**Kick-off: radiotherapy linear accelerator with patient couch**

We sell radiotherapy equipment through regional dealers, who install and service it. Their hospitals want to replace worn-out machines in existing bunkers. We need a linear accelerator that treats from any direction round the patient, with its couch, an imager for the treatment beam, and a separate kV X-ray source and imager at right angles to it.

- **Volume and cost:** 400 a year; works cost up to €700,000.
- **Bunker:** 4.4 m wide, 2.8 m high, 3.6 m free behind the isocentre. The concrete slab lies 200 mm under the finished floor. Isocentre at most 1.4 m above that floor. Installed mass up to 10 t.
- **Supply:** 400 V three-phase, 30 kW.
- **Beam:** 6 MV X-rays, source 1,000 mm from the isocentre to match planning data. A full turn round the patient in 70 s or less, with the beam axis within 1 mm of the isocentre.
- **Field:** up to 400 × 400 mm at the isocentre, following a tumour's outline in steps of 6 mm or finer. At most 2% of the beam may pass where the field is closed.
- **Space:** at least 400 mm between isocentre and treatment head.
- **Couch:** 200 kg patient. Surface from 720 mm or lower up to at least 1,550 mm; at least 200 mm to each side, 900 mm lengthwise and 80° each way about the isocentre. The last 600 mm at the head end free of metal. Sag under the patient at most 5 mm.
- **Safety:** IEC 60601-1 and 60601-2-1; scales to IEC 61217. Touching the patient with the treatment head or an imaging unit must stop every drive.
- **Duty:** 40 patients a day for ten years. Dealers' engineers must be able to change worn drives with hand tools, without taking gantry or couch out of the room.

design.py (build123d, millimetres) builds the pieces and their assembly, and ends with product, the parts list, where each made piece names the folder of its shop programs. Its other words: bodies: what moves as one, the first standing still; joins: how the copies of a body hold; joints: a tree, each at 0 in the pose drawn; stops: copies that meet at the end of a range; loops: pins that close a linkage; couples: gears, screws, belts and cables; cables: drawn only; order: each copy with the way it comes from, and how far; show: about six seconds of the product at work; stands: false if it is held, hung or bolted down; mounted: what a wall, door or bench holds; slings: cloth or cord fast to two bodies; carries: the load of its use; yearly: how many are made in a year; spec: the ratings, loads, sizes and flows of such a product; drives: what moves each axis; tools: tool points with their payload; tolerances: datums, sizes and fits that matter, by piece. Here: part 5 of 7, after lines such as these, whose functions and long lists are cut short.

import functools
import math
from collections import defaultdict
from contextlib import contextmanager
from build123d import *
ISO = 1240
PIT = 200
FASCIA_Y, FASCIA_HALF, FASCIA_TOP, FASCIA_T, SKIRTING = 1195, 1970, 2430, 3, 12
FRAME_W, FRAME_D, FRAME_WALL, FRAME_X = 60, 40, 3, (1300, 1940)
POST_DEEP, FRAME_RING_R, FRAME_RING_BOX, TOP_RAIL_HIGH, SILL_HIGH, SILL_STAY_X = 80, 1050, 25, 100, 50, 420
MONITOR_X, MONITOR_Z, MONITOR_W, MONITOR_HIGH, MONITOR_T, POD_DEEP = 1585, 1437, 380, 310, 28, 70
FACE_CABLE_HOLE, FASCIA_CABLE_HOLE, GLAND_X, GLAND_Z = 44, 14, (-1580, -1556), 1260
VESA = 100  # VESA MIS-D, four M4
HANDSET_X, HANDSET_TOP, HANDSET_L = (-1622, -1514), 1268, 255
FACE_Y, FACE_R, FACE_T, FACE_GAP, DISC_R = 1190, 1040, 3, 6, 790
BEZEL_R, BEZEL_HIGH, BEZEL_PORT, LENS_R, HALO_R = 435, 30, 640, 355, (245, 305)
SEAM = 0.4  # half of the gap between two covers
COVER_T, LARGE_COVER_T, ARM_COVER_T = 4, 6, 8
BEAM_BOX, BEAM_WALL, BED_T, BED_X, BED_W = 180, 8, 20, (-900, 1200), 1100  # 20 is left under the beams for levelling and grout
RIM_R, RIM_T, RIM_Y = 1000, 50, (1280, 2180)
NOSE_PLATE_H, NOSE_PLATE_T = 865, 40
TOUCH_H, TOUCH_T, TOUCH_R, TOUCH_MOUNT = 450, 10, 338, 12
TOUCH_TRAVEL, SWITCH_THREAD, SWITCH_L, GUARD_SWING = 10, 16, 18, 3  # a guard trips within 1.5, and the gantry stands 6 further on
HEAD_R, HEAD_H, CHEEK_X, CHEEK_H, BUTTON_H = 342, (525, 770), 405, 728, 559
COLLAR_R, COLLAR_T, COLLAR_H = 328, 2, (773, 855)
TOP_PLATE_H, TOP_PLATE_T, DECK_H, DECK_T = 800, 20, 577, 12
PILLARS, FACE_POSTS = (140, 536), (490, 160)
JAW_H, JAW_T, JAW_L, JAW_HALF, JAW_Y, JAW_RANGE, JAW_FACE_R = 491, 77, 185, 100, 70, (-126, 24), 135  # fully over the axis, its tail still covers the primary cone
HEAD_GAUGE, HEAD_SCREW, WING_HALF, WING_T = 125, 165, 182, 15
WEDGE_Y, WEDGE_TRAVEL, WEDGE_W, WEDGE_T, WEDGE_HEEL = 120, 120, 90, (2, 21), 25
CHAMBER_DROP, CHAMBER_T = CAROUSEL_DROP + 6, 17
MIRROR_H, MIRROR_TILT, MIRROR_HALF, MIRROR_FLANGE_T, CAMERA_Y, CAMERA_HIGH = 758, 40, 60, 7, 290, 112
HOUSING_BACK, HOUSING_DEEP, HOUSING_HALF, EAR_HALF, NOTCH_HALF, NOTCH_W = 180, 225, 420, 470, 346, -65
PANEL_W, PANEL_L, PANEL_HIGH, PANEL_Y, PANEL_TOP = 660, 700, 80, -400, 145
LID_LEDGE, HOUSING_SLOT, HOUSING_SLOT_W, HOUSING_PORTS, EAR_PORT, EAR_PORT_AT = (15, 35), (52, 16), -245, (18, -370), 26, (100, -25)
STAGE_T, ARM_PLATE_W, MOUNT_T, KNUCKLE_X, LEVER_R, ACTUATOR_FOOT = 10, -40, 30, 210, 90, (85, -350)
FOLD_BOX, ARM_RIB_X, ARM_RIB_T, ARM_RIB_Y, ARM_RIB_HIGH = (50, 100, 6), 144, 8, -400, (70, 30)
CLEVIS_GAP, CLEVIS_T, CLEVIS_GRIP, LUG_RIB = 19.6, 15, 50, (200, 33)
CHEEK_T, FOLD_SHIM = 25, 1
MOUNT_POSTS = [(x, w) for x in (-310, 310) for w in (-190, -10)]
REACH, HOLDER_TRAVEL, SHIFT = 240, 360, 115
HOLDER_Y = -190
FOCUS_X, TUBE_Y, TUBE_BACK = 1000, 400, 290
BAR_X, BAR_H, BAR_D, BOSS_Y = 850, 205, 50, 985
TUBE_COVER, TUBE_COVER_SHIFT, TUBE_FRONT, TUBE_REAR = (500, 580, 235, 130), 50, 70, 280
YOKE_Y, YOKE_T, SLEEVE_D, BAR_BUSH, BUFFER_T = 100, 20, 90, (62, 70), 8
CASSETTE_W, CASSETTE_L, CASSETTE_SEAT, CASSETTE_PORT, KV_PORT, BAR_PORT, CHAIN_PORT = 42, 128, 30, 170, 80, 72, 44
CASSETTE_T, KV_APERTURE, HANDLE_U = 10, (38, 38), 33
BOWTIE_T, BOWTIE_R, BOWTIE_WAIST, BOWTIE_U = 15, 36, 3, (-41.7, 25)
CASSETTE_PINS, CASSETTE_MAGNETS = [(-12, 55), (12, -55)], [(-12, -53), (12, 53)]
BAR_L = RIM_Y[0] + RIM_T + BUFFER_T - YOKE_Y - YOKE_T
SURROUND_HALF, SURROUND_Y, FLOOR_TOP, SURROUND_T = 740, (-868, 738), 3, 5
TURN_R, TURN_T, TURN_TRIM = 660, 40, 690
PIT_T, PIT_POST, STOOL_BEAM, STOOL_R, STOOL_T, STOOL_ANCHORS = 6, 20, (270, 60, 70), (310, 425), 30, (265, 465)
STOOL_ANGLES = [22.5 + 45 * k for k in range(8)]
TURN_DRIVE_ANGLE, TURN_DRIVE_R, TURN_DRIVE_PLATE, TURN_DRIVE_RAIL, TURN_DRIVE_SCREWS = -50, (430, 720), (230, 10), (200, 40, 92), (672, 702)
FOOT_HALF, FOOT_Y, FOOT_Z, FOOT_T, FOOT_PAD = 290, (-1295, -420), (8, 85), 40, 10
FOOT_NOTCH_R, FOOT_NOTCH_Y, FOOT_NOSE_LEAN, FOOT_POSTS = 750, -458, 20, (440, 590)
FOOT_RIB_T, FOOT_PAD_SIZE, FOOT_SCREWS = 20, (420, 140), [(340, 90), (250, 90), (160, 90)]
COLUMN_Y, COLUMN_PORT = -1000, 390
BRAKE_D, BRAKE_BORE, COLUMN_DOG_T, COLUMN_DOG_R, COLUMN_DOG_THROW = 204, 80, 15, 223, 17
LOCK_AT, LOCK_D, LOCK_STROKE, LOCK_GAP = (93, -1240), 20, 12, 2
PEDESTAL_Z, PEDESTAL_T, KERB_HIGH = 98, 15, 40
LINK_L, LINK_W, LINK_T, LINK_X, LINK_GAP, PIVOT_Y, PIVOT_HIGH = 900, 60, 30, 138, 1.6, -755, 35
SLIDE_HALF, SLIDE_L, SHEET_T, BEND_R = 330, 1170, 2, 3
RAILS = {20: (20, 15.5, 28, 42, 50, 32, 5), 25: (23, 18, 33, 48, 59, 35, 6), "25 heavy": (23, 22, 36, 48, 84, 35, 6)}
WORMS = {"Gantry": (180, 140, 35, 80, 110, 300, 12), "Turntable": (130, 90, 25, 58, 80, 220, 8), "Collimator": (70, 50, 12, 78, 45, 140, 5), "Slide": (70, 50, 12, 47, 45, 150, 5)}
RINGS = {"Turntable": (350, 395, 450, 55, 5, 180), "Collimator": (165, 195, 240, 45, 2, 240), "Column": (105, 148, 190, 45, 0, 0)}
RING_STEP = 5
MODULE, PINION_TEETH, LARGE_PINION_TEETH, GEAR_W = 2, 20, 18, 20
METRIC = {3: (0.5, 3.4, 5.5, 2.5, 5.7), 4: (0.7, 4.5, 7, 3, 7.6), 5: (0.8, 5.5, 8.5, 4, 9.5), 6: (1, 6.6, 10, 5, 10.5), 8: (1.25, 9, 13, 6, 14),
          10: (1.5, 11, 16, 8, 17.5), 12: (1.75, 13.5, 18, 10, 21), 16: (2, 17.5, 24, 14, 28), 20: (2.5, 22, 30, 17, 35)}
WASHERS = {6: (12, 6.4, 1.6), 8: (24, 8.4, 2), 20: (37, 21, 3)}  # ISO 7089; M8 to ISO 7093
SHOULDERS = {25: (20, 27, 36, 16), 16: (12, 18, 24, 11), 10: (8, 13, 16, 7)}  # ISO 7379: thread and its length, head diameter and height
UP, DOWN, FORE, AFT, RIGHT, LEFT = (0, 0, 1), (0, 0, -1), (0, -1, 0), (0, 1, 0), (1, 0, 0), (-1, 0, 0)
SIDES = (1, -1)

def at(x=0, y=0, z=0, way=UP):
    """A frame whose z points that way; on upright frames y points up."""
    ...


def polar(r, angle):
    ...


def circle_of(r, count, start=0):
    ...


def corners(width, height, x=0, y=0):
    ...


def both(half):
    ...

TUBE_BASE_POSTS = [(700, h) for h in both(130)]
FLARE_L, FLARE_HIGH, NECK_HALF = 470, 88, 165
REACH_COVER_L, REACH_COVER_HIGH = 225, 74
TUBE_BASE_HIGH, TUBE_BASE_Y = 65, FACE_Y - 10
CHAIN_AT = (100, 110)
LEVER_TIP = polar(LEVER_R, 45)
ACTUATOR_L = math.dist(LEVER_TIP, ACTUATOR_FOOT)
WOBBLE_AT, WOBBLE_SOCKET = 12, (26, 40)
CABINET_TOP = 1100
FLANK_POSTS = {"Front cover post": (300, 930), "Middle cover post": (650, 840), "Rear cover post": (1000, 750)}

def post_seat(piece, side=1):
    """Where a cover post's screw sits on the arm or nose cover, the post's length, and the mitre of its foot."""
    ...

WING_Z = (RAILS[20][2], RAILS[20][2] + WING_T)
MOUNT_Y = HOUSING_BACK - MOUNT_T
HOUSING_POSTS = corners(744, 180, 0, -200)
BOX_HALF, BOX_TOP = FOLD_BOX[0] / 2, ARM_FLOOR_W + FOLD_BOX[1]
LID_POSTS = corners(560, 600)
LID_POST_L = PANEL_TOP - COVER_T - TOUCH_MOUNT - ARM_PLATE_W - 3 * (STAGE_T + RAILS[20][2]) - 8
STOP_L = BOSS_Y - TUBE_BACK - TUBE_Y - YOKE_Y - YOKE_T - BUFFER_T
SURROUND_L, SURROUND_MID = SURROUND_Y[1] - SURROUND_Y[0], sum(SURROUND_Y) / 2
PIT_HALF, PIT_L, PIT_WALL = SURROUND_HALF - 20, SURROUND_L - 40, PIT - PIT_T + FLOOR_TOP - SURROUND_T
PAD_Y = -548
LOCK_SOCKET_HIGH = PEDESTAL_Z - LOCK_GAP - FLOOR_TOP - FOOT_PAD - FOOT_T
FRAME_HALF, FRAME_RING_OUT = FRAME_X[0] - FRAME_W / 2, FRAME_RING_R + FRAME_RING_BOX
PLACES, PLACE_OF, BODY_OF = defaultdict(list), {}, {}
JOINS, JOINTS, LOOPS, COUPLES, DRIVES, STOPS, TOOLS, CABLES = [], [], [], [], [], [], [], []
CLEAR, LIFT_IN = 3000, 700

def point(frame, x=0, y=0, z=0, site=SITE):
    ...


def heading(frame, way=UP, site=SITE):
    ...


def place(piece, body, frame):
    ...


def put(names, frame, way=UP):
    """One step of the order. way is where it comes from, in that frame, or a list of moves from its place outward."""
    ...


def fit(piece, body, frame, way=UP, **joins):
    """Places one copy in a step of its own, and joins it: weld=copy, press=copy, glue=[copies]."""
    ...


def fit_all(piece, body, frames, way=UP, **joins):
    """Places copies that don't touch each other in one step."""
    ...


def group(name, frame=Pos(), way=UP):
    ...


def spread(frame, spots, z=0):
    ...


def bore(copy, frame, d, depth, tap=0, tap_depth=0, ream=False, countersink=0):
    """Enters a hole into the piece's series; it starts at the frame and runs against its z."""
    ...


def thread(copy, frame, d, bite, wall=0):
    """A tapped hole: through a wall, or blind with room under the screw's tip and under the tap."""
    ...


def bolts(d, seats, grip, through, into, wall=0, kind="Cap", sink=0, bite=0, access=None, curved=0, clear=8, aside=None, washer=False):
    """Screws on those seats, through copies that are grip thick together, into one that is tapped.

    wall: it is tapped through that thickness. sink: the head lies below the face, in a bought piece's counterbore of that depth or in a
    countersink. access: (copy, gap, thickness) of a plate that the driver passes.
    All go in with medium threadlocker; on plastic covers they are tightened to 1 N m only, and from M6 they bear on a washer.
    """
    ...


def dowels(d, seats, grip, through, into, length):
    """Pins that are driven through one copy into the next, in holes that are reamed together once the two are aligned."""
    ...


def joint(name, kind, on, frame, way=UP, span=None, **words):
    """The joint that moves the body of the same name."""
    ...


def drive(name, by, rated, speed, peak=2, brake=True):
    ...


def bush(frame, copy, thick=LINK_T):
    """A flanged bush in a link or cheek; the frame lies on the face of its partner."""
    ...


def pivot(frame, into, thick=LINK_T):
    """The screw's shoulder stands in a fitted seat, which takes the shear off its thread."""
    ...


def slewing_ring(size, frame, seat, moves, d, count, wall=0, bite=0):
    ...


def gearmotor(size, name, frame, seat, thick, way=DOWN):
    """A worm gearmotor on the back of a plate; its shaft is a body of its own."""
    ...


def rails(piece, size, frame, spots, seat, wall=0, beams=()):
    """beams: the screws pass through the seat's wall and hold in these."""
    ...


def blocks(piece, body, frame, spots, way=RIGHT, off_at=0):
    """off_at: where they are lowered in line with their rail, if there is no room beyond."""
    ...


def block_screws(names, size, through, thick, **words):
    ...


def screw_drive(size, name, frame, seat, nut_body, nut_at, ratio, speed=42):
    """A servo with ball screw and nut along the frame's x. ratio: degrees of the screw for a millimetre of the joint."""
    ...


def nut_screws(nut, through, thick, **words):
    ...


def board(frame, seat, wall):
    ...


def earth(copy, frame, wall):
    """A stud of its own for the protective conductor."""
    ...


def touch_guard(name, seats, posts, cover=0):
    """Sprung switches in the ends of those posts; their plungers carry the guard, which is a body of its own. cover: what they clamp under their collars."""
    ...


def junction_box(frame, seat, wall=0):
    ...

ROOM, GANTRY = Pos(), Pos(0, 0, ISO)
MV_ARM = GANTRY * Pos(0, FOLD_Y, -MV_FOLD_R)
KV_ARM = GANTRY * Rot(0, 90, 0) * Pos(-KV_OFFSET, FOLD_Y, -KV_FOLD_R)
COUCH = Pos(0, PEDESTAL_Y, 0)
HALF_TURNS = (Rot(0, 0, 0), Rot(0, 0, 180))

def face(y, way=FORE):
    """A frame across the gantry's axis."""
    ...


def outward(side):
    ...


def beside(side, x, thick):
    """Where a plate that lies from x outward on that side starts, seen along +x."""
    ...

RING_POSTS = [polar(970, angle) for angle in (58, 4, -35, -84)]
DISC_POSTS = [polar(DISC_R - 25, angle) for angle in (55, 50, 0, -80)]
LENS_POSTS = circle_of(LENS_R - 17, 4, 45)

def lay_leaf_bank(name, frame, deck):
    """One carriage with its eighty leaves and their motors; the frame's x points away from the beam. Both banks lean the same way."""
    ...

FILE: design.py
def lay_head():
    joint("collimator", "hinge", "gantry", GANTRY * at(z=NOSE_PLATE_H), UP, both(182.5))
    hang = GANTRY * at(z=NOSE_PLATE_H, way=DOWN) * Rot(0, 0, 180 / RINGS["Collimator"][5])
    inner, outer = slewing_ring("Collimator", hang, "Nose plate-1", "collimator", 10, 8, NOSE_PLATE_T)
    high = RINGS["Collimator"][3] - RING_STEP
    dowels(8, spread(hang, circle_of(180, 2), high), high, inner, "Nose plate-1", 30)
    seat = GANTRY * at(z=NOSE_PLATE_H, way=DOWN)
    grip = CHAMBER_DROP + CHAMBER_T - 1
    bolts(5, spread(seat, [(-18, -75), (18, -75)], grip), grip, fit("Ion chamber", "gantry", seat), "Nose plate-1", kind="Countersunk")
    under = GANTRY * at(z=TOP_PLATE_H, way=DOWN)
    with group("head frame", way=DOWN):
        top = fit("Head top plate", "collimator", GANTRY * at(z=TOP_PLATE_H))
        pillars = fit_all("Head pillar", "collimator", spread(under, corners(*PILLARS)), weld=top)
    bolts(10, spread(hang, circle_of(218, 8, 22.5), NOSE_PLATE_H - TOP_PLATE_H), TOP_PLATE_T, top, outer, sink=11)
    dowels(8, spread(hang, circle_of(218, 2), NOSE_PLATE_H - TOP_PLATE_H), TOP_PLATE_T, top, outer, 30)

    slide = under * Rot(0, 0, -90)
    wedge = joint("wedge", "slide", "collimator", slide, RIGHT, (-WEDGE_TRAVEL, 0))
    rails("Wedge rail", 20, slide, [(WEDGE_Y - WEDGE_TRAVEL / 2, 85)], top, TOP_PLATE_T)
    runners = blocks("Rail block", wedge, slide, [(WEDGE_Y, 85)], off_at=WEDGE_Y + 70)
    nut = screw_drive("Head", wedge, slide * Pos(WEDGE_Y + 15, -80) * Rot(0, 0, 180), top, wedge, 15, 180)
    seat = slide * Pos(WEDGE_Y, 0, WING_Z[0])
    with group("wedge", way=DOWN):
        carrier = fit("Wedge carrier", wedge, seat)
        filter_copy = fit("Wedge filter", wedge, seat * Rot(-90, 0, 0) * Pos(0, 0, -WEDGE_W / 2), AFT)
        bolts(5, spread(seat, [((WEDGE_W + WEDGE_HEEL + 5) / 2, v) for v in both(30)], 6), 6, carrier, filter_copy)
    block_screws(runners, 20, carrier, 6)
    nut_screws(nut, carrier, 6)
    bolts(5, spread(under, [(-40, 80), (40, 80)], MIRROR_FLANGE_T), MIRROR_FLANGE_T, fit("Field mirror", "collimator", under), top, TOP_PLATE_T)
    seat = under * Pos(0, CAMERA_Y)
    bolts(5, spread(seat, circle_of(32, 2), 5), 5, fit("Leaf camera", "collimator", seat), top, TOP_PLATE_T)
    for turn in both(90):
        seat = under * Rot(0, 0, turn)
        bolts(12, spread(seat, [(-190, -190), (0, -275), (190, -190)], 70), 70, fit("Head shield", "collimator", seat), top, TOP_PLATE_T, sink=13)
    collar = fit("Head collar", "collimator", GANTRY * at(z=COLLAR_H[0]), DOWN)
    bolts(5, [GANTRY * Rot(0, 0, turn) * at(COLLAR_R, 0, TOP_PLATE_H + TOP_PLATE_T / 2, RIGHT) for turn in (30, 150, 270)], COLLAR_T + 0.4, collar, top, kind="Button", bite=10, curved=1)

    over, below = GANTRY * at(z=DECK_H + DECK_T), GANTRY * at(z=DECK_H, way=DOWN)
    with group("beam shaper", way=DOWN):
        deck = fit("Head deck", "collimator", GANTRY * at(z=DECK_H))
        fit_all("Head face post", "collimator", spread(below, corners(*FACE_POSTS)), weld=deck)
        for frame in (over, below * Rot(0, 0, -90)):
            rails("Head rail", 20, frame, [(0, v) for v in both(HEAD_GAUGE)], deck, DECK_T)
        junction_box(over * Pos(*HEAD_BOX), deck, DECK_T)
        for name, turn in zip("AB", HALF_TURNS):
            board(over * turn * Pos(-160, 215), deck, DECK_T)
            lay_leaf_bank(name, over * turn, deck)
            frame = below * Rot(0, 0, -90) * turn
            jaw = joint(f"jaw {name}", "slide", "collimator", frame, RIGHT, JAW_RANGE)
            runners = blocks("Rail block", jaw, frame, [(JAW_Y + JAW_L / 2, v) for v in both(HEAD_GAUGE)])
            nut = screw_drive("Head", jaw, frame * Pos(35, HEAD_SCREW), deck, jaw, 15 - JAW_RANGE[0], -180)
            body = fit("Jaw", jaw, frame * Pos(JAW_Y, 0))
            block_screws(runners, 20, body, WING_T)
            nut_screws(nut, body, WING_T)
    for spot, pillar in zip(spread(below, corners(*PILLARS)), pillars):
        bolts(10, [spot], DECK_T, deck, pillar, kind="Countersunk", bite=23)  # the jaws pass under them
    TOOLS.append({"on": deck, "at": point(GANTRY), "payload_kg": 0})


ARM_CABLE_AT, PANEL_BOX, HEAD_BOX = (150, 0, -105), (255, -135), (0, -225)
FACE_CABLE_WAYS = {name: point(GANTRY.inverse() * frame, *ARM_CABLE_AT, Pos())[::2] for name, frame in (("MV", MV_ARM), ("kV", KV_ARM))}
FACE_CABLE_WAYS["tube"] = (BAR_X + CHAIN_AT[0] - 20, CHAIN_AT[1])


def lay_face(posts):
    for side, name in zip(SIDES, ("Right", "Left")):
        aside = [(0, 0, 80), (side * CLEAR, 0, 0)]
        outer = fit(f"{name} face ring", "gantry", face(FACE_Y), [(0, 0, 80), (side * CLEAR, 0, 0)])
        inner = fit(f"{name} face disc", "gantry", face(FACE_Y - FACE_T), aside)
        for spots, through in ((RING_POSTS, [outer]), (DISC_POSTS, [inner, outer])):
            for x, h in spots:
                bolts(6, [face(FACE_Y) * Pos(side * x, h, FACE_T * len(through))], FACE_T * len(through), through, posts[side * x, h], kind="Button", bite=16 - FACE_T * len(through))
    for x, h in FACE_CABLE_WAYS.values():
        name, r, half = "Right" if x > 0 else "Left", math.hypot(x, h), FACE_CABLE_HOLE / 2
        sheets = [f"{name} face {sheet}-1" for sheet in ["ring"] * (r > DISC_R - 50 - half) + ["disc"] * (r < DISC_R + half)]
        bore("Front rim-1", face(RIM_Y[0]) * Pos(x, h), FACE_CABLE_HOLE + 4, RIM_T)
        for sheet in sheets:
            bore(sheet, face(FACE_Y - 2 * FACE_T) * Pos(x, h), FACE_CABLE_HOLE, 2 * FACE_T)
        fit("Face grommet", "gantry", PLACE_OF[sheets[-1]] * Pos(x, h, FACE_T), press=sheets[-1])
    seat = face(FACE_Y - 2 * FACE_T)
    fit("Light ring", "gantry", seat, glue=["Right face disc-1", "Left face disc-1"])
    fit_all("Lens spacer", "gantry", spread(face(FACE_Y), LENS_POSTS))
    bezel = fit("Centre bezel", "gantry", seat)
    lens = fit("Centre lens", "gantry", seat * Pos(0, 0, BEZEL_HIGH))
    fit("Light diffuser", "gantry", seat * Pos(0, 0, BEZEL_HIGH + 3), glue=lens)
    for x, h in LENS_POSTS:
        bore("Right face disc-1" if x > 0 else "Left face disc-1", seat * Pos(x, h), 15, FACE_T)
        bolts(6, [seat * Pos(x, h, BEZEL_HIGH + 3)], BEZEL_HIGH + 3 + 2 * FACE_T, [lens, bezel], posts[x, h], kind="Button", bite=11)


def lay_panel_arm(name, frame, first_post, shift):
    fold = joint(f"{name} fold", "hinge", "gantry", frame, LEFT, (0, 90))
    reach = joint(f"{name} reach", "slide", fold, frame, FORE, (0, REACH))
    holder = joint(f"{name} holder", "slide", reach, frame, FORE, (0, HOLDER_TRAVEL))
    panel = joint(f"{name} shift", "slide", holder, frame, RIGHT, shift)
    wall = frame * at(y=MOUNT_Y, way=FORE)
    hinges = [frame * at(side * (KNUCKLE_X + LINK_T), way=outward(side)) for side in SIDES]
    levels = [ARM_PLATE_W + k * (STAGE_T + RAILS[20][2]) for k in range(4)]
    with group(f"{name} arm", frame, FORE):
        mount = fit("Imager mount", "gantry", frame * at(y=HOUSING_BACK, way=FORE))
        cheeks = fit_all("Imager cheek", "gantry", [frame * at(beside(side, KNUCKLE_X + LINK_T + FOLD_SHIM + LINK_GAP, CHEEK_T), way=RIGHT) for side in SIDES], LEFT, weld=mount)
        lugs = fit_all("Actuator lug", "gantry", [frame * at(beside(side, CLEVIS_GAP / 2, CLEVIS_T), *ACTUATOR_FOOT, RIGHT) for side in SIDES], LEFT, weld=mount)
        posts = fit_all("Housing post", "gantry", spread(wall, HOUSING_POSTS), weld=mount)
        for hinge, cheek in zip(hinges, cheeks):
            bush(hinge * Pos(0, 0, FOLD_SHIM), cheek, CHEEK_T)
        for w in (-200, -290):
            board(wall * Pos(170, w), mount, 0)
        junction_box(wall * Pos(*PANEL_BOX), mount)
        line = frame * Location(Plane((0, *ACTUATOR_FOOT), RIGHT, Vector(0, *LEVER_TIP) - Vector(0, *ACTUATOR_FOOT)))
        swing = joint(f"{name} actuator", "hinge", "gantry", line, RIGHT)
        stroke = joint(f"{name} actuator rod", "slide", swing, line, UP, (-135, 5))
        actuator = [place("Fold actuator", swing, line), place("Fold actuator rod", stroke, line * Pos(0, 0, ACTUATOR_L))]
        put(actuator, frame, FORE)
        with group(f"{name} inner arm", frame, FORE):
            arm = fit("Imager arm", fold, frame * at(z=levels[0]))
            box = fit("Fold box", fold, frame * at(-KNUCKLE_X, 0, BOX_TOP - FOLD_BOX[1] / 2, RIGHT), AFT, weld=arm)
            knuckles = [fit("Arm knuckle", fold, frame * at(beside(side, KNUCKLE_X, LINK_T), way=RIGHT), AFT, weld=[arm, box]) for side in SIDES]
            for side in SIDES:
                fit("Arm rib", fold, frame * at(beside(side, ARM_RIB_X, ARM_RIB_T), way=RIGHT), AFT, weld=[arm, box])
            levers = fit_all("Fold lever", fold, [frame * at(beside(side, CLEVIS_GAP / 2, CLEVIS_T), way=RIGHT) for side in SIDES], AFT, weld=box)
        for hinge, knuckle in zip(hinges, knuckles):
            fit("Fold shim", fold, hinge, [(0, 150, 0)])
            pivot(hinge, knuckle)
        for spot, clevis in ((ACTUATOR_FOOT, lugs), (LEVER_TIP, levers)):  # both eyes are pinned in double shear
            for cheek in clevis:
                bore(cheek, frame * at(CLEVIS_GAP / 2 + CLEVIS_T if cheek == clevis[0] else -CLEVIS_GAP / 2, *spot, RIGHT), 16, CLEVIS_T, ream=True)
            end, body = frame * at(CLEVIS_GRIP / 2, *spot, RIGHT), BODY_OF[clevis[0]]
            fit("Actuator screw", body, end * Rot(180, 0, 0), [(0, 0, 90)])
            fit("Actuator washer", body, end, [(0, 0, 30)])
            fit("Actuator nut", body, end * Pos(0, 0, 2.5), [(0, 0, 30)])
        LOOPS.append({"between": [stroke, fold], "at": point(frame, 0, *LEVER_TIP), "axis": heading(frame, RIGHT)})
        drive(fold, actuator, 480, 2, 1)

        slide = frame * at(z=levels[0] + STAGE_T) * Rot(0, 0, -90)
        rails("Reach rail", 20, slide, [(245, v) for v in both(110)], arm, STAGE_T)
        runners = blocks("Rail block", reach, slide, corners(100, 220, 135))
        nut = screw_drive("Reach", reach, slide * Pos(410, 15) * Rot(0, 0, 180), arm, reach, REACH + 15, 180)
        middle = fit("Reach plate", reach, frame * at(0, -370, levels[1]))
        block_screws(runners, 20, middle, STAGE_T)
        nut_screws(nut, middle, STAGE_T, sink=4.5)
        slide = frame * at(z=levels[1] + STAGE_T) * Rot(0, 0, -90)
        rails("Holder rail", 20, slide, [(385, v) for v in both(60)], middle, STAGE_T)
        runners = blocks("Rail block", holder, slide, corners(100, 120, -HOLDER_Y))
        nut = screw_drive("Holder", holder, slide * Pos(610, 15) * Rot(0, 0, 180), middle, holder, HOLDER_TRAVEL + 15, 180)
        with group(f"{name} panel carrier", frame):
            back = fit("Panel back", panel, frame * at(0, PANEL_Y, levels[3]))
            fit("Panel gaiter", panel, frame * at(0, PANEL_Y, levels[3], DOWN), glue=back)
            feet = spread(frame * at(0, PANEL_Y, levels[3] + 8), LID_POSTS)
            lid_posts = fit_all("Lid post", panel, feet)
            for foot, post in zip(feet, lid_posts):
                bolts(6, [foot * at(z=-8, way=DOWN)], 8, back, post, kind="Countersunk", bite=8)
            slide = frame * at(0, HOLDER_Y, levels[3], DOWN)
            rails("Shift rail", 20, slide, [(0, v) for v in both(85)], back, 8)
            cross_runners = blocks("Rail block", holder, slide, corners(110, 170), off_at=240)
            cross_nut = screw_drive("Reach", panel, slide * Pos(SHIFT + 15, 15) * Rot(0, 0, 180), back, holder, SHIFT + 15, -180)
            carrier = fit("Panel holder", holder, frame * at(0, HOLDER_Y, levels[2]), DOWN)
            block_screws(cross_runners, 20, carrier, STAGE_T, sink=5.5)
            nut_screws(cross_nut, carrier, STAGE_T, sink=4.5)
        block_screws(runners, 20, carrier, STAGE_T, sink=5.5, access=(back, RAILS[20][2], 8))
        nut_screws(nut, carrier, STAGE_T, sink=4.5, access=(back, RAILS[20][2], 8))
        seat = frame * at(0, PANEL_Y, levels[3] + 8)
        spots, lifted = corners(512, 440), WASHERS[6][2]
        fit_all("Washer M6", panel, spread(seat, spots))  # they keep the detector off the tips of the rails' screws
        detector = fit("Detector", panel, seat * Pos(0, 0, lifted))
        bolts(5, spread(seat, spots, lifted + 6), lifted + 6, detector, back, 8)
        plungers = touch_guard(f"{name} lid", [foot * Pos(0, 0, LID_POST_L) for foot in feet], lid_posts)
        lid = fit("Panel lid", f"{name} lid", frame * at(0, PANEL_Y, PANEL_TOP - PANEL_HIGH))
        for plunger in plungers:
            bolts(5, [PLACE_OF[plunger] * Pos(0, 0, TOUCH_MOUNT + COVER_T)], COVER_T, lid, plunger, kind="Button")
        seat = frame * at(z=ARM_PLATE_W - COVER_T + FLARE_HIGH, way=DOWN)
        bolts(5, spread(seat, [(-180, 40), (180, 40), (-70, 400), (70, 400)], FLARE_HIGH), COVER_T, fit("Imager arm cover", fold, seat), arm, STAGE_T, "Button")
        seat = seat * Pos(0, FLARE_L + REACH_COVER_L / 2 - 15)
        spots = corners(220, 130, 0, 10)
        fit_all("Cover spacer", reach, spread(seat, spots, REACH_COVER_HIGH - COVER_T - 24))
        bolts(6, spread(seat, spots, REACH_COVER_HIGH), COVER_T + 24, fit("Reach cover", reach, seat), middle, STAGE_T, "Button")
    for k, spot in enumerate(spread(wall, MOUNT_POSTS)):
        bolts(20, [spot], MOUNT_T, mount, f"Imager post-{first_post + k}", bite=45)
    front = frame * at(y=HOUSING_BACK - HOUSING_DEEP, way=FORE)
    housing = fit("Imager housing", "gantry", frame * at(y=HOUSING_BACK, way=FORE))
    for spot, post in zip(spread(front, HOUSING_POSTS), posts):
        bolts(6, [spot], LARGE_COVER_T, housing, post, kind="Button", bite=9)
    fit("Hinge strip", "gantry", front * Pos(0, NOTCH_W - 10), glue=housing)
    lamps = spread(front, [(x, -25) for x in both(NOTCH_HALF + 25)])
    for lamp in lamps:
        bore(housing, lamp, 16, LARGE_COVER_T)
    fit_all("Ready lamp", "gantry", lamps, snap=housing)
    for side in SIDES:
        bore(housing, front * Pos(side * HOUSING_PORTS[0], HOUSING_PORTS[1]), 8, LARGE_COVER_T)
        bore(housing, frame * at(side * EAR_HALF, *EAR_PORT_AT, outward(side)), EAR_PORT, 16)


def lay_cassettes(seat, holder):
    """Collimator and filter go on two pins, one after the other; magnets hold them, and each is drawn off by its handle."""
    def magnets(copy, frames):
        for frame in frames:
            bore(copy, frame, 13.1, 4.5)
        return fit_all("Pot magnet", "kV tube", [frame * Pos(0, 0, -4.5) for frame in frames], glue=copy)

    def handle(copy, frame, thick):
        bolts(4, spread(frame, circle_of(53, 2, 90), 5), 5, fit("Cassette handle", BODY_OF[copy], frame), copy, thick)
        for spot in spread(PLACE_OF[copy], CASSETTE_PINS, thick):
            bore(copy, spot, 6.1, thick)

    for spot in spread(seat, CASSETTE_PINS):
        bore(holder, spot, 6, CASSETTE_SEAT, ream=True)
    fit_all("Dowel 6x30", "kV tube", spread(seat, CASSETTE_PINS, -12), press=holder)
    held = magnets(holder, spread(seat, CASSETTE_MAGNETS))
    with group("collimator cassette", seat):
        cassette = fit("Cassette", "kV tube", seat, magnet=held)
        handle(cassette, seat * Pos(HANDLE_U, 0, CASSETTE_T), CASSETTE_T)
    with group("filter cassette", seat):
        bowtie = fit("Filter cassette", "kV tube", seat * Pos(0, 0, CASSETTE_T))
        JOINS.extend([magnet, cassette, "magnet"] for magnet in magnets(bowtie, [spot * Rot(180, 0, 0) for spot in spread(seat, CASSETTE_MAGNETS, CASSETTE_T)]))
        handle(bowtie, seat * Pos(-HANDLE_U, 0, CASSETTE_T + BOWTIE_T), BOWTIE_T)
    for piece, y in zip(("Small field cassette", "Large field cassette"), both(100)):  # the two that are not in use lie on the cabinet
        shelf = PLACE_OF["Terminal cabinet-1"] * Pos(0, y, CABINET_TOP)
        with group(piece.lower(), shelf):
            handle(fit(piece, "base", shelf, rests="Terminal cabinet-1"), shelf * Pos(HANDLE_U, 0, CASSETTE_T), CASSETTE_T)


def lay_tube():
    tube = joint("kV tube", "slide", "gantry", GANTRY * at(BAR_X, BOSS_Y, BAR_H), FORE, (-TUBE_BACK, TUBE_Y), holds_by=["Detent plunger-1", "Tube bar-1"])
    sleeves = []
    for k, h in enumerate((BAR_H, -BAR_H)):
        seat = face(RIM_Y[0]) * Pos(BAR_X, h)
        with group(f"bar guide {k + 1}", way=FORE):
            sleeves.append(fit("Bar sleeve", "gantry", seat))
            fit("Bar bush", "gantry", seat, DOWN, press=sleeves[k])
            fit("Bar bush", "gantry", seat * Pos(0, 0, RIM_Y[0] - BOSS_Y - BAR_BUSH[1]), press=sleeves[k])
        bore("Front rim-1", seat, BAR_D + 3, RIM_T)
        bolts(6, spread(seat * Rot(180, 0, 0), circle_of(38.5, 6, 30), RIM_T), RIM_T, "Front rim-1", sleeves[k], sink=7, bite=15)
    seat = face(TUBE_BASE_Y) * Pos(BAR_X, 0)
    cover = fit("Tube base cover", "gantry", seat)
    for k, spot in enumerate(spread(face(TUBE_BASE_Y), TUBE_BASE_POSTS, TUBE_BASE_HIGH)):
        bolts(6, [spot], COVER_T, cover, f"Tube base post-{k + 1}", kind="Button")
    front = face(TUBE_Y + YOKE_Y)
    with group("kV source", way=FORE):
        yoke = fit("Tube yoke", tube, front * Pos(BAR_X, 0, -YOKE_T))
        ends = [GANTRY * at(BAR_X, TUBE_Y + YOKE_Y + YOKE_T, h, AFT) for h in (BAR_H, -BAR_H)]
        bars = fit_all("Tube bar", tube, ends)
        for end, bar in zip(ends, bars):
            bolts(16, [end * Rot(180, 0, 0) * Pos(0, 0, YOKE_T)], YOKE_T, yoke, bar, bite=20)
            fit("Bar buffer", tube, end * Pos(0, 0, STOP_L), glue=fit("Bar stop", tube, end, glue=bar))
        source = fit("X-ray tube", tube, front * Pos(FOCUS_X, 0))
        bolts(8, spread(front * Pos(FOCUS_X, 0) * Rot(180, 0, 0), corners(70, 140), YOKE_T), YOKE_T, yoke, source)
        stalk = GANTRY * at(BAR_X + 20, TUBE_Y + YOKE_Y + YOKE_T / 2, -240, DOWN)
        wobble = [place("Guard switch", tube, stalk), place("Guard switch stem", "tube guard", stalk)]
        put(wobble, stalk)
        port = GANTRY * at(FOCUS_X - 105, TUBE_Y, 0, LEFT)
        holder = fit("Cassette holder", tube, port)
        bolts(6, spread(port, corners(107, 70), 40), 40, holder, source, sink=7)
        lay_cassettes(port * Pos(0, 0, CASSETTE_SEAT), holder)
    behind = [(0, 0, 100), (-CLEAR, 0, 0)]
    buffers = fit_all("Bar buffer", tube, [end * Pos(0, 0, BAR_L - BUFFER_T) for end in ends], behind)
    tie = fit("Bar tie", tube, GANTRY * at(BAR_X, TUBE_Y + YOKE_Y + YOKE_T + BAR_L, 0, AFT), behind, glue=buffers)
    for end, bar in zip(ends, bars):
        bolts(16, [end * Pos(0, 0, BAR_L + 15)], 15, tie, bar)
    seat = GANTRY * at(BAR_X + BAR_D / 2, RIM_Y[0] - BAR_BUSH[1] - 10, BAR_H, RIGHT)
    for travel in (-TUBE_BACK, 0, TUBE_Y):
        bore(bars[0], seat * Pos(travel, 0), 3, 4, countersink=6)  # the plunger leaves each dimple at 95 N
    thread(sleeves[0], seat * Pos(0, 0, (SLEEVE_D - BAR_D) / 2), 16, 15, 22)
    fit("Detent plunger", "gantry", seat, [(0, 0, 80), (45, 0, 0), (0, 0, 190), (-CLEAR, 0, 0)])
    STOPS.extend([{"joint": tube, "at": -TUBE_BACK, "between": ["Bar buffer-1", sleeves[0]]}, {"joint": tube, "at": TUBE_Y, "between": [buffers[0], "Front rim-1"]}])
    seat = GANTRY * at(BAR_X + SEAM, TUBE_Y, 0, RIGHT)
    rear = fit("Tube rear cover", tube, seat)
    bolts(6, spread(seat, [(YOKE_Y + YOKE_T / 2, h) for h in both(90)], TUBE_REAR), COVER_T, rear, yoke, kind="Button")
    seat = GANTRY * at(BAR_X - SEAM, TUBE_Y, 0, LEFT)
    cover = fit("Tube front cover", tube, seat, [(0, 0, 150), (CLEAR, 0, 0)])
    bolts(6, spread(seat, [(-YOKE_Y - YOKE_T / 2, h) for h in both(172)], TUBE_FRONT), COVER_T, cover, yoke, kind="Button")
    fit("Tube handle", tube, seat * Pos(110, -180, TUBE_FRONT), glue=cover)
    thread(yoke, stalk, 10, 14)
    bore(rear, stalk * Pos(-8, 0, 55), 36, 30)  # open to the rim, so that the cover comes off past the guard
    joint("tube guard", "ball", tube, stalk * Pos(0, 0, WOBBLE_AT), span=both(GUARD_SWING), holds_by=wobble)
    fit("Tube guard", "tube guard", stalk, [(0, 0, 100)], glue=wobble[1])


def lay_gantry_covers():
    for turn in HALF_TURNS:
        cover = fit("Head cover", "collimator", GANTRY * turn, RIGHT)
        bolts(5, [GANTRY * turn * Rot(0, 0, angle) * at(HEAD_R, 0, DECK_H + DECK_T / 2, RIGHT) for angle in both(62)], COVER_T, cover, "Head deck-1", kind="Button", curved=1)
    dish = fit("Head face", "collimator", GANTRY * at(z=HEAD_H[0] - 1, way=DOWN))
    seat = GANTRY * at(z=TOUCH_H + TOUCH_T + TOUCH_MOUNT, way=DOWN)
    fit("Beam window", "collimator", seat, glue=dish)
    seats = spread(seat, corners(*FACE_POSTS))
    for spot in seats:
        bore(dish, spot, METRIC[SWITCH_THREAD][1], COVER_T)
    plungers = touch_guard("touch ring", seats, [f"Head face post-{k + 1}" for k in range(4)], COVER_T)
    guard = fit("Touch ring", "touch ring", seat * Pos(0, 0, TOUCH_MOUNT))
    for spot, plunger in zip(seats, plungers):
        bolts(5, [spot * Pos(0, 0, TOUCH_MOUNT + TOUCH_T)], TOUCH_T, guard, plunger, kind="Countersunk", bite=6)
    fit("Head button", "collimator", GANTRY * Rot(0, 0, -83) * Pos(0, 0, BUTTON_H), RIGHT, glue="Head cover-1")
    for k, (side, name) in enumerate(zip(SIDES, ("Right", "Left"))):
        cover = fit(f"{name} arm cover", "gantry", GANTRY, outward(side))
        for piece in FLANK_POSTS:
            bolts(6, [GANTRY * post_seat(piece, side)[0]], ARM_COVER_T + 0.1, cover, f"{piece}-{k + 1}", kind="Button", bite=12, curved=1)
    cover = fit("Nose cover", "gantry", GANTRY, FORE)
    for k, side in enumerate(SIDES):
        bolts(6, [GANTRY * post_seat("Nose post", side)[0]], ARM_COVER_T + 0.1, cover, f"Nose post-{k + 1}", kind="Button", bite=12, curved=1)


def lay_fascia_frame():
    """It is welded up round the drum once the base is level."""
    back = FASCIA_Y + FASCIA_T
    posts = [fit_all("Fascia post", "base", [at(side * x, back + POST_DEEP / 2, -PIT) for x in FRAME_X]) for side in SIDES]
    inner, middle, behind = [pair[0] for pair in posts], back + FRAME_RING_BOX / 2, back + FRAME_RING_BOX + FRAME_D / 2
    top = fit("Fascia top rail", "base", at(-FRAME_HALF, back + POST_DEEP / 2, ISO + FRAME_RING_OUT + TOP_RAIL_HIGH / 2, RIGHT), AFT, weld=inner)
    feet = fit_all("Fascia stay", "base", [at(x, behind, BED_T) * Rot(0, 0, 90) for x in both(SILL_STAY_X)], LEFT, weld="Base plate-1")
    sill = fit("Fascia sill", "base", at(-FRAME_HALF, middle, ISO - FRAME_RING_OUT - SILL_HIGH / 2, RIGHT), LEFT, weld=inner + feet)
    bows = []
    for side, post in zip(SIDES, inner):
        stay = fit("Fascia stay", "base", at(side * FRAME_RING_R, behind, ISO, outward(side)), outward(-side), weld=post)
        bows.append(fit("Fascia bow", "base", face(middle) * Rot(0, 0, -90 * side), weld=[stay, top, sill, *bows]))
    fit("Fascia head rail", "base", at(-FASCIA_HALF, FASCIA_Y + FRAME_W / 2, FASCIA_TOP + FRAME_D / 2, RIGHT), AFT, weld=posts[0] + posts[1])
    return [[*pair, bow, top, sill] for pair, bow in zip(posts, bows)]

def lay_fascia(frames):
    for side, frame in zip(SIDES, frames):
        sheet = (lambda y: face(y + FASCIA_T)) if side > 0 else (lambda y: face(y, AFT))
        panel = fit("Fascia panel", "base", sheet(FASCIA_Y), RIGHT, glue=frame)
        fit("Fascia apron", "base", sheet(FASCIA_Y - FASCIA_T), RIGHT, glue=panel)
        seat = at(side * MONITOR_X, FASCIA_Y, MONITOR_Z, FORE)
        ways = [seat] + [at(x, FASCIA_Y, GLAND_Z, FORE) for x in GLAND_X if side < 0]
        for way in ways:
            bore(panel, way, FASCIA_CABLE_HOLE, FASCIA_T)
        fit_all("Fascia grommet", "base", ways, press=panel)
        fit_all("Monitor spacer", "base", spread(seat, corners(VESA, VESA)))
        pod = fit("Monitor pod", "base", seat * Pos(0, -5))
        monitor = [place("Monitor", "base", seat * Pos(0, 0, POD_DEEP)), place("Monitor screen", "base", seat * Pos(0, 0, POD_DEEP + MONITOR_T - 4))]
        put(monitor, seat)
        bolts(4, spread(seat * Rot(180, 0, 0), corners(VESA, VESA), FASCIA_T), FASCIA_T + POD_DEEP, [panel, pod], monitor[0])
        bore(pod, seat * Pos(0, 0, POD_DEEP), 24, COVER_T)
    fit("Fascia crescent", "base", face(FASCIA_Y), [(0, 0, 3), (-CLEAR / 2, CLEAR, 0)], glue=["Fascia panel-1", "Fascia panel-2"])
    front = FASCIA_Y - POD_DEEP
    with group("handset cradle", way=FORE):
        cradle = fit("Handset cradle", "base", at(sum(HANDSET_X) / 2, front, HANDSET_TOP - 14, FORE), glue=pod)
        hooks = fit_all("Handset hook", "base", [at(x, front - 13.5, HANDSET_TOP - 15) for x in HANDSET_X], weld=cradle)
    for x, hook in zip(HANDSET_X, hooks):
        seat = at(x, front - 3, HANDSET_TOP, FORE)
        handset = [place("Handset", "base", seat), place("Handset keys", "base", seat * Pos(0, 0, 28))]
        put(handset, seat)
        JOINS.append([handset[0], hook, "rests"])


def lay_turntable():
    joint("turntable", "hinge", "base", ROOM, UP, both(95))
    bottom, stool_z = PIT_T - PIT, PIT_T - PIT + STOOL_BEAM[2]
    floor = fit("Pit floor", "base", at(0, SURROUND_MID, -PIT))
    beams = fit_all("Stool beam", "base", [Rot(0, 0, angle) * at(sum(STOOL_ANCHORS) / 2, 0, bottom) for angle in STOOL_ANGLES], weld=floor)
    for r in STOOL_ANCHORS:
        bore(beams[0], Rot(0, 0, STOOL_ANGLES[0]) * at(r, 0, stool_z), METRIC[20][1], STOOL_BEAM[2])
    radial, (length, width, rail_high), (plate_w, plate_t) = Rot(0, 0, TURN_DRIVE_ANGLE), TURN_DRIVE_RAIL, TURN_DRIVE_PLATE
    lanes = both((plate_w - width) / 2)
    bearers = fit_all("Turntable drive rail", "base", [radial * at(TURN_DRIVE_R[1] - length / 2, v + width / 2, bottom + rail_high / 2, FORE) for v in lanes], AFT, weld=floor)
    stool = fit("Stool plate", "base", at(z=stool_z), weld=beams)
    middle = Pos(0, SURROUND_MID, bottom + PIT_WALL / 2)
    walls = fit_all("Pit side", "base", [middle * turn * at(PIT_HALF - PIT_T, way=RIGHT) for turn in HALF_TURNS], AFT, weld=floor)
    walls += fit_all("Pit end", "base", [middle * turn * at(y=PIT_L / 2, way=FORE) for turn in HALF_TURNS], AFT, weld=floor)
    posts = [fit("Pit post", "base", at(side * x, SURROUND_MID + end * (PIT_L / 2 - PIT_T - PIT_POST / 2), bottom), weld=wall)
             for side in SIDES for x in (150, PIT_HALF - 30) for end, wall in zip(SIDES, walls[2:])]
    fit_all("Surround post", "base", [at(*spot, bottom) for angle in (36, 64, 84) for spot in corners(*polar(2 * TURN_TRIM, angle))], weld=floor)
    earth(floor, at(-40, 600, bottom) * Rot(0, 0, 90), PIT_T)
    _, race, pitch_r, high, module, teeth = RINGS["Turntable"]
    seat = at(z=stool_z + STOOL_T) * Rot(0, 0, 180 / teeth)
    _, outer = slewing_ring("Turntable", seat, stool, "turntable", 12, 16, STOOL_T)
    disc = fit("Turntable disc", "turntable", at(z=stool_z + STOOL_T + high))
    bolts(12, spread(PLACE_OF[disc], circle_of((race + pitch_r) / 2, 20, 9), TURN_T), TURN_T, disc, outer, sink=12.5)
    output = radial * at(pitch_r + module * LARGE_PINION_TEETH / 2, 0, bottom + rail_high)
    with group("turntable drive", radial, [(TURN_R + 5 - TURN_DRIVE_R[0], 0, 0), (0, 0, LIFT_IN)]):
        sled = fit("Turntable drive plate", "base", radial * at(sum(TURN_DRIVE_R) / 2, 0, bottom + rail_high))
        bore(sled, output * Pos(0, 0, plate_t), 40, plate_t)
        motor = gearmotor("Turntable", "turntable pinion", output, sled, plate_t)
        gear = fit("Turntable pinion", "turntable pinion", output * Pos(0, 0, WORMS["Turntable"][3] - 2 * GEAR_W), glue=motor[1])
    for v, bearer in zip(lanes, bearers):
        bolts(12, spread(radial, [(r, v) for r in TURN_DRIVE_SCREWS], bottom + rail_high + plate_t), plate_t, sled, bearer)
    COUPLES.append({"follows": "turntable pinion", "drive": "turntable", "ratio": -teeth / LARGE_PINION_TEETH, "between": [gear, outer]})
    drive("turntable", motor, 1000, 6, 1.5)
    skin = fit("Turntable skin", "turntable", at(z=FLOOR_TOP - SHEET_T))
    bolts(3, spread(ROOM, circle_of(TURN_R - 25, 6), FLOOR_TOP), SHEET_T, skin, disc, kind="Countersunk", bite=6)
    for k, (name, turn) in enumerate(zip(("Right", "Left"), HALF_TURNS)):
        surround = fit(f"{name} floor surround", "base", at(0, SURROUND_MID, FLOOR_TOP - SURROUND_T))
        fit("Floor seal", "base", turn * at(z=FLOOR_TOP - SURROUND_T), glue=surround)
        fit("Floor trim", "base", turn * at(z=FLOOR_TOP), glue=surround)
        for post in posts[4 * k:4 * k + 4]:
            bolts(6, [PLACE_OF[post] * Pos(0, 0, PIT_WALL + SURROUND_T)], SURROUND_T, surround, post, kind="Countersunk", bite=11)


def lay_foot():
    disc, lowered = "Turntable disc-1", [(0, 0, 300)]
    pad = fit("Foot pad", "turntable", at(0, PAD_Y, FLOOR_TOP - SHEET_T), lowered)
    top, spots = at(0, sum(FOOT_Y) / 2, FLOOR_TOP + FOOT_PAD + FOOT_T), corners(*FOOT_POSTS)
    with group("foot", way=lowered):
        foot = fit("Foot plate", "turntable", top * Pos(0, 0, -FOOT_T))
        posts = fit_all("Foot post", "turntable", spread(top, spots), weld=foot)
        socket_copy = fit("Lock socket", "turntable", at(*LOCK_AT, top.position.Z), weld=foot)
        for turn in (Pos(), Pos(0, 0, FOOT_RIB_T) * Rot(0, 180, 0)):
            fit("Foot rib", "turntable", at(z=top.position.Z) * turn, [heading(turn, lowered[0], Pos())], weld=foot)
    seat = at(0, PAD_Y, FLOOR_TOP + FOOT_PAD)
    bolts(16, spread(seat, [spot for size in FOOT_SCREWS for spot in corners(*size)], FOOT_T), FOOT_T + FOOT_PAD + SHEET_T, [foot, pad], disc, TURN_T, bite=28)
    bore(pad, seat, 90, FOOT_PAD + SHEET_T)  # cable way
    column = at(0, COLUMN_Y, FLOOR_TOP + FOOT_PAD + FOOT_T)
    inner, outer = slewing_ring("Column", column, foot, "column", 12, 8, FOOT_T, 28)
    brake = [place("Column brake", "turntable", column), place("Column brake hub", "column", column)]
    put(brake, column, lowered)
    high = RINGS["Column"][3] - RING_STEP
    bolts(8, spread(column, circle_of(92, 6), high), high, brake[0], foot, sink=9)
    joint("column", "hinge", "turntable", column, span=both(180), holds_by=brake, after={"column lock": LOCK_STROKE})  # from 175 on its striker pushes the dog along
    seat = column * at(0, RINGS["Column"][2], 15, AFT)
    thread(outer, seat, 12, 16)
    striker = fit("Cap screw M12x16", "column", seat, [(0, 0, 60)])
    seat = column * Pos(0, -COLUMN_DOG_R)
    dog = fit("Column dog", joint("column dog", "slide", "turntable", seat, RIGHT, both(COLUMN_DOG_THROW)), seat, lowered)
    for spot in spread(seat, circle_of(15, 2)):
        thread(foot, spot, *SHOULDERS[10][:2])
    fit_all("Stop screw", "turntable", spread(seat, circle_of(15, 2)), lowered)
    cover = fit("Foot cover", "turntable", at(0, sum(FOOT_Y) / 2, FOOT_Z[0]), lowered)
    for spot, post in zip(spread(at(0, sum(FOOT_Y) / 2, FOOT_Z[1]), spots), posts):
        bolts(6, [spot], LARGE_COVER_T, cover, post, kind="Button", bite=9)
    pedestal = fit("Pedestal plate", "column", COUCH * at(z=PEDESTAL_Z))
    seat = at(0, COLUMN_Y, PEDESTAL_Z + PEDESTAL_T)
    bolts(12, spread(seat, circle_of(171, 8, 22.5)), PEDESTAL_T, pedestal, outer, kind="Countersunk")
    bolts(8, spread(seat, circle_of(53, 8)), PEDESTAL_T, pedestal, brake[1], kind="Countersunk", bite=15)
    fit("Column grommet", "column", seat, lowered, press=pedestal)
    earth(pedestal, seat * Pos(100, -170) * Rot(0, 0, 180), PEDESTAL_T)
    seat = at(*LOCK_AT, PEDESTAL_Z + PEDESTAL_T)
    bore(pedestal, seat, LOCK_D, PEDESTAL_T, ream=True)
    bore(socket_copy, seat * Pos(0, 0, -PEDESTAL_T - LOCK_GAP), LOCK_D, LOCK_SOCKET_HIGH, ream=True)
    bore(cover, at(*LOCK_AT, FOOT_Z[1]), 2 * LOCK_D + 4, LARGE_COVER_T)
    lock = [place("Column lock", "column", seat), place("Column lock bolt", joint("column lock", "slide", "column", seat, UP, (0, LOCK_STROKE)), seat)]
    put(lock, seat, lowered)
    bolts(5, spread(seat, corners(36, 44), 6), 6, lock[0], pedestal, PEDESTAL_T)
    STOPS.extend({"joint": "column lock", "at": end, "between": lock[::-1]} for end in (0, LOCK_STROKE))
    drive("column lock", lock, 30, 100, 1, brake=False)
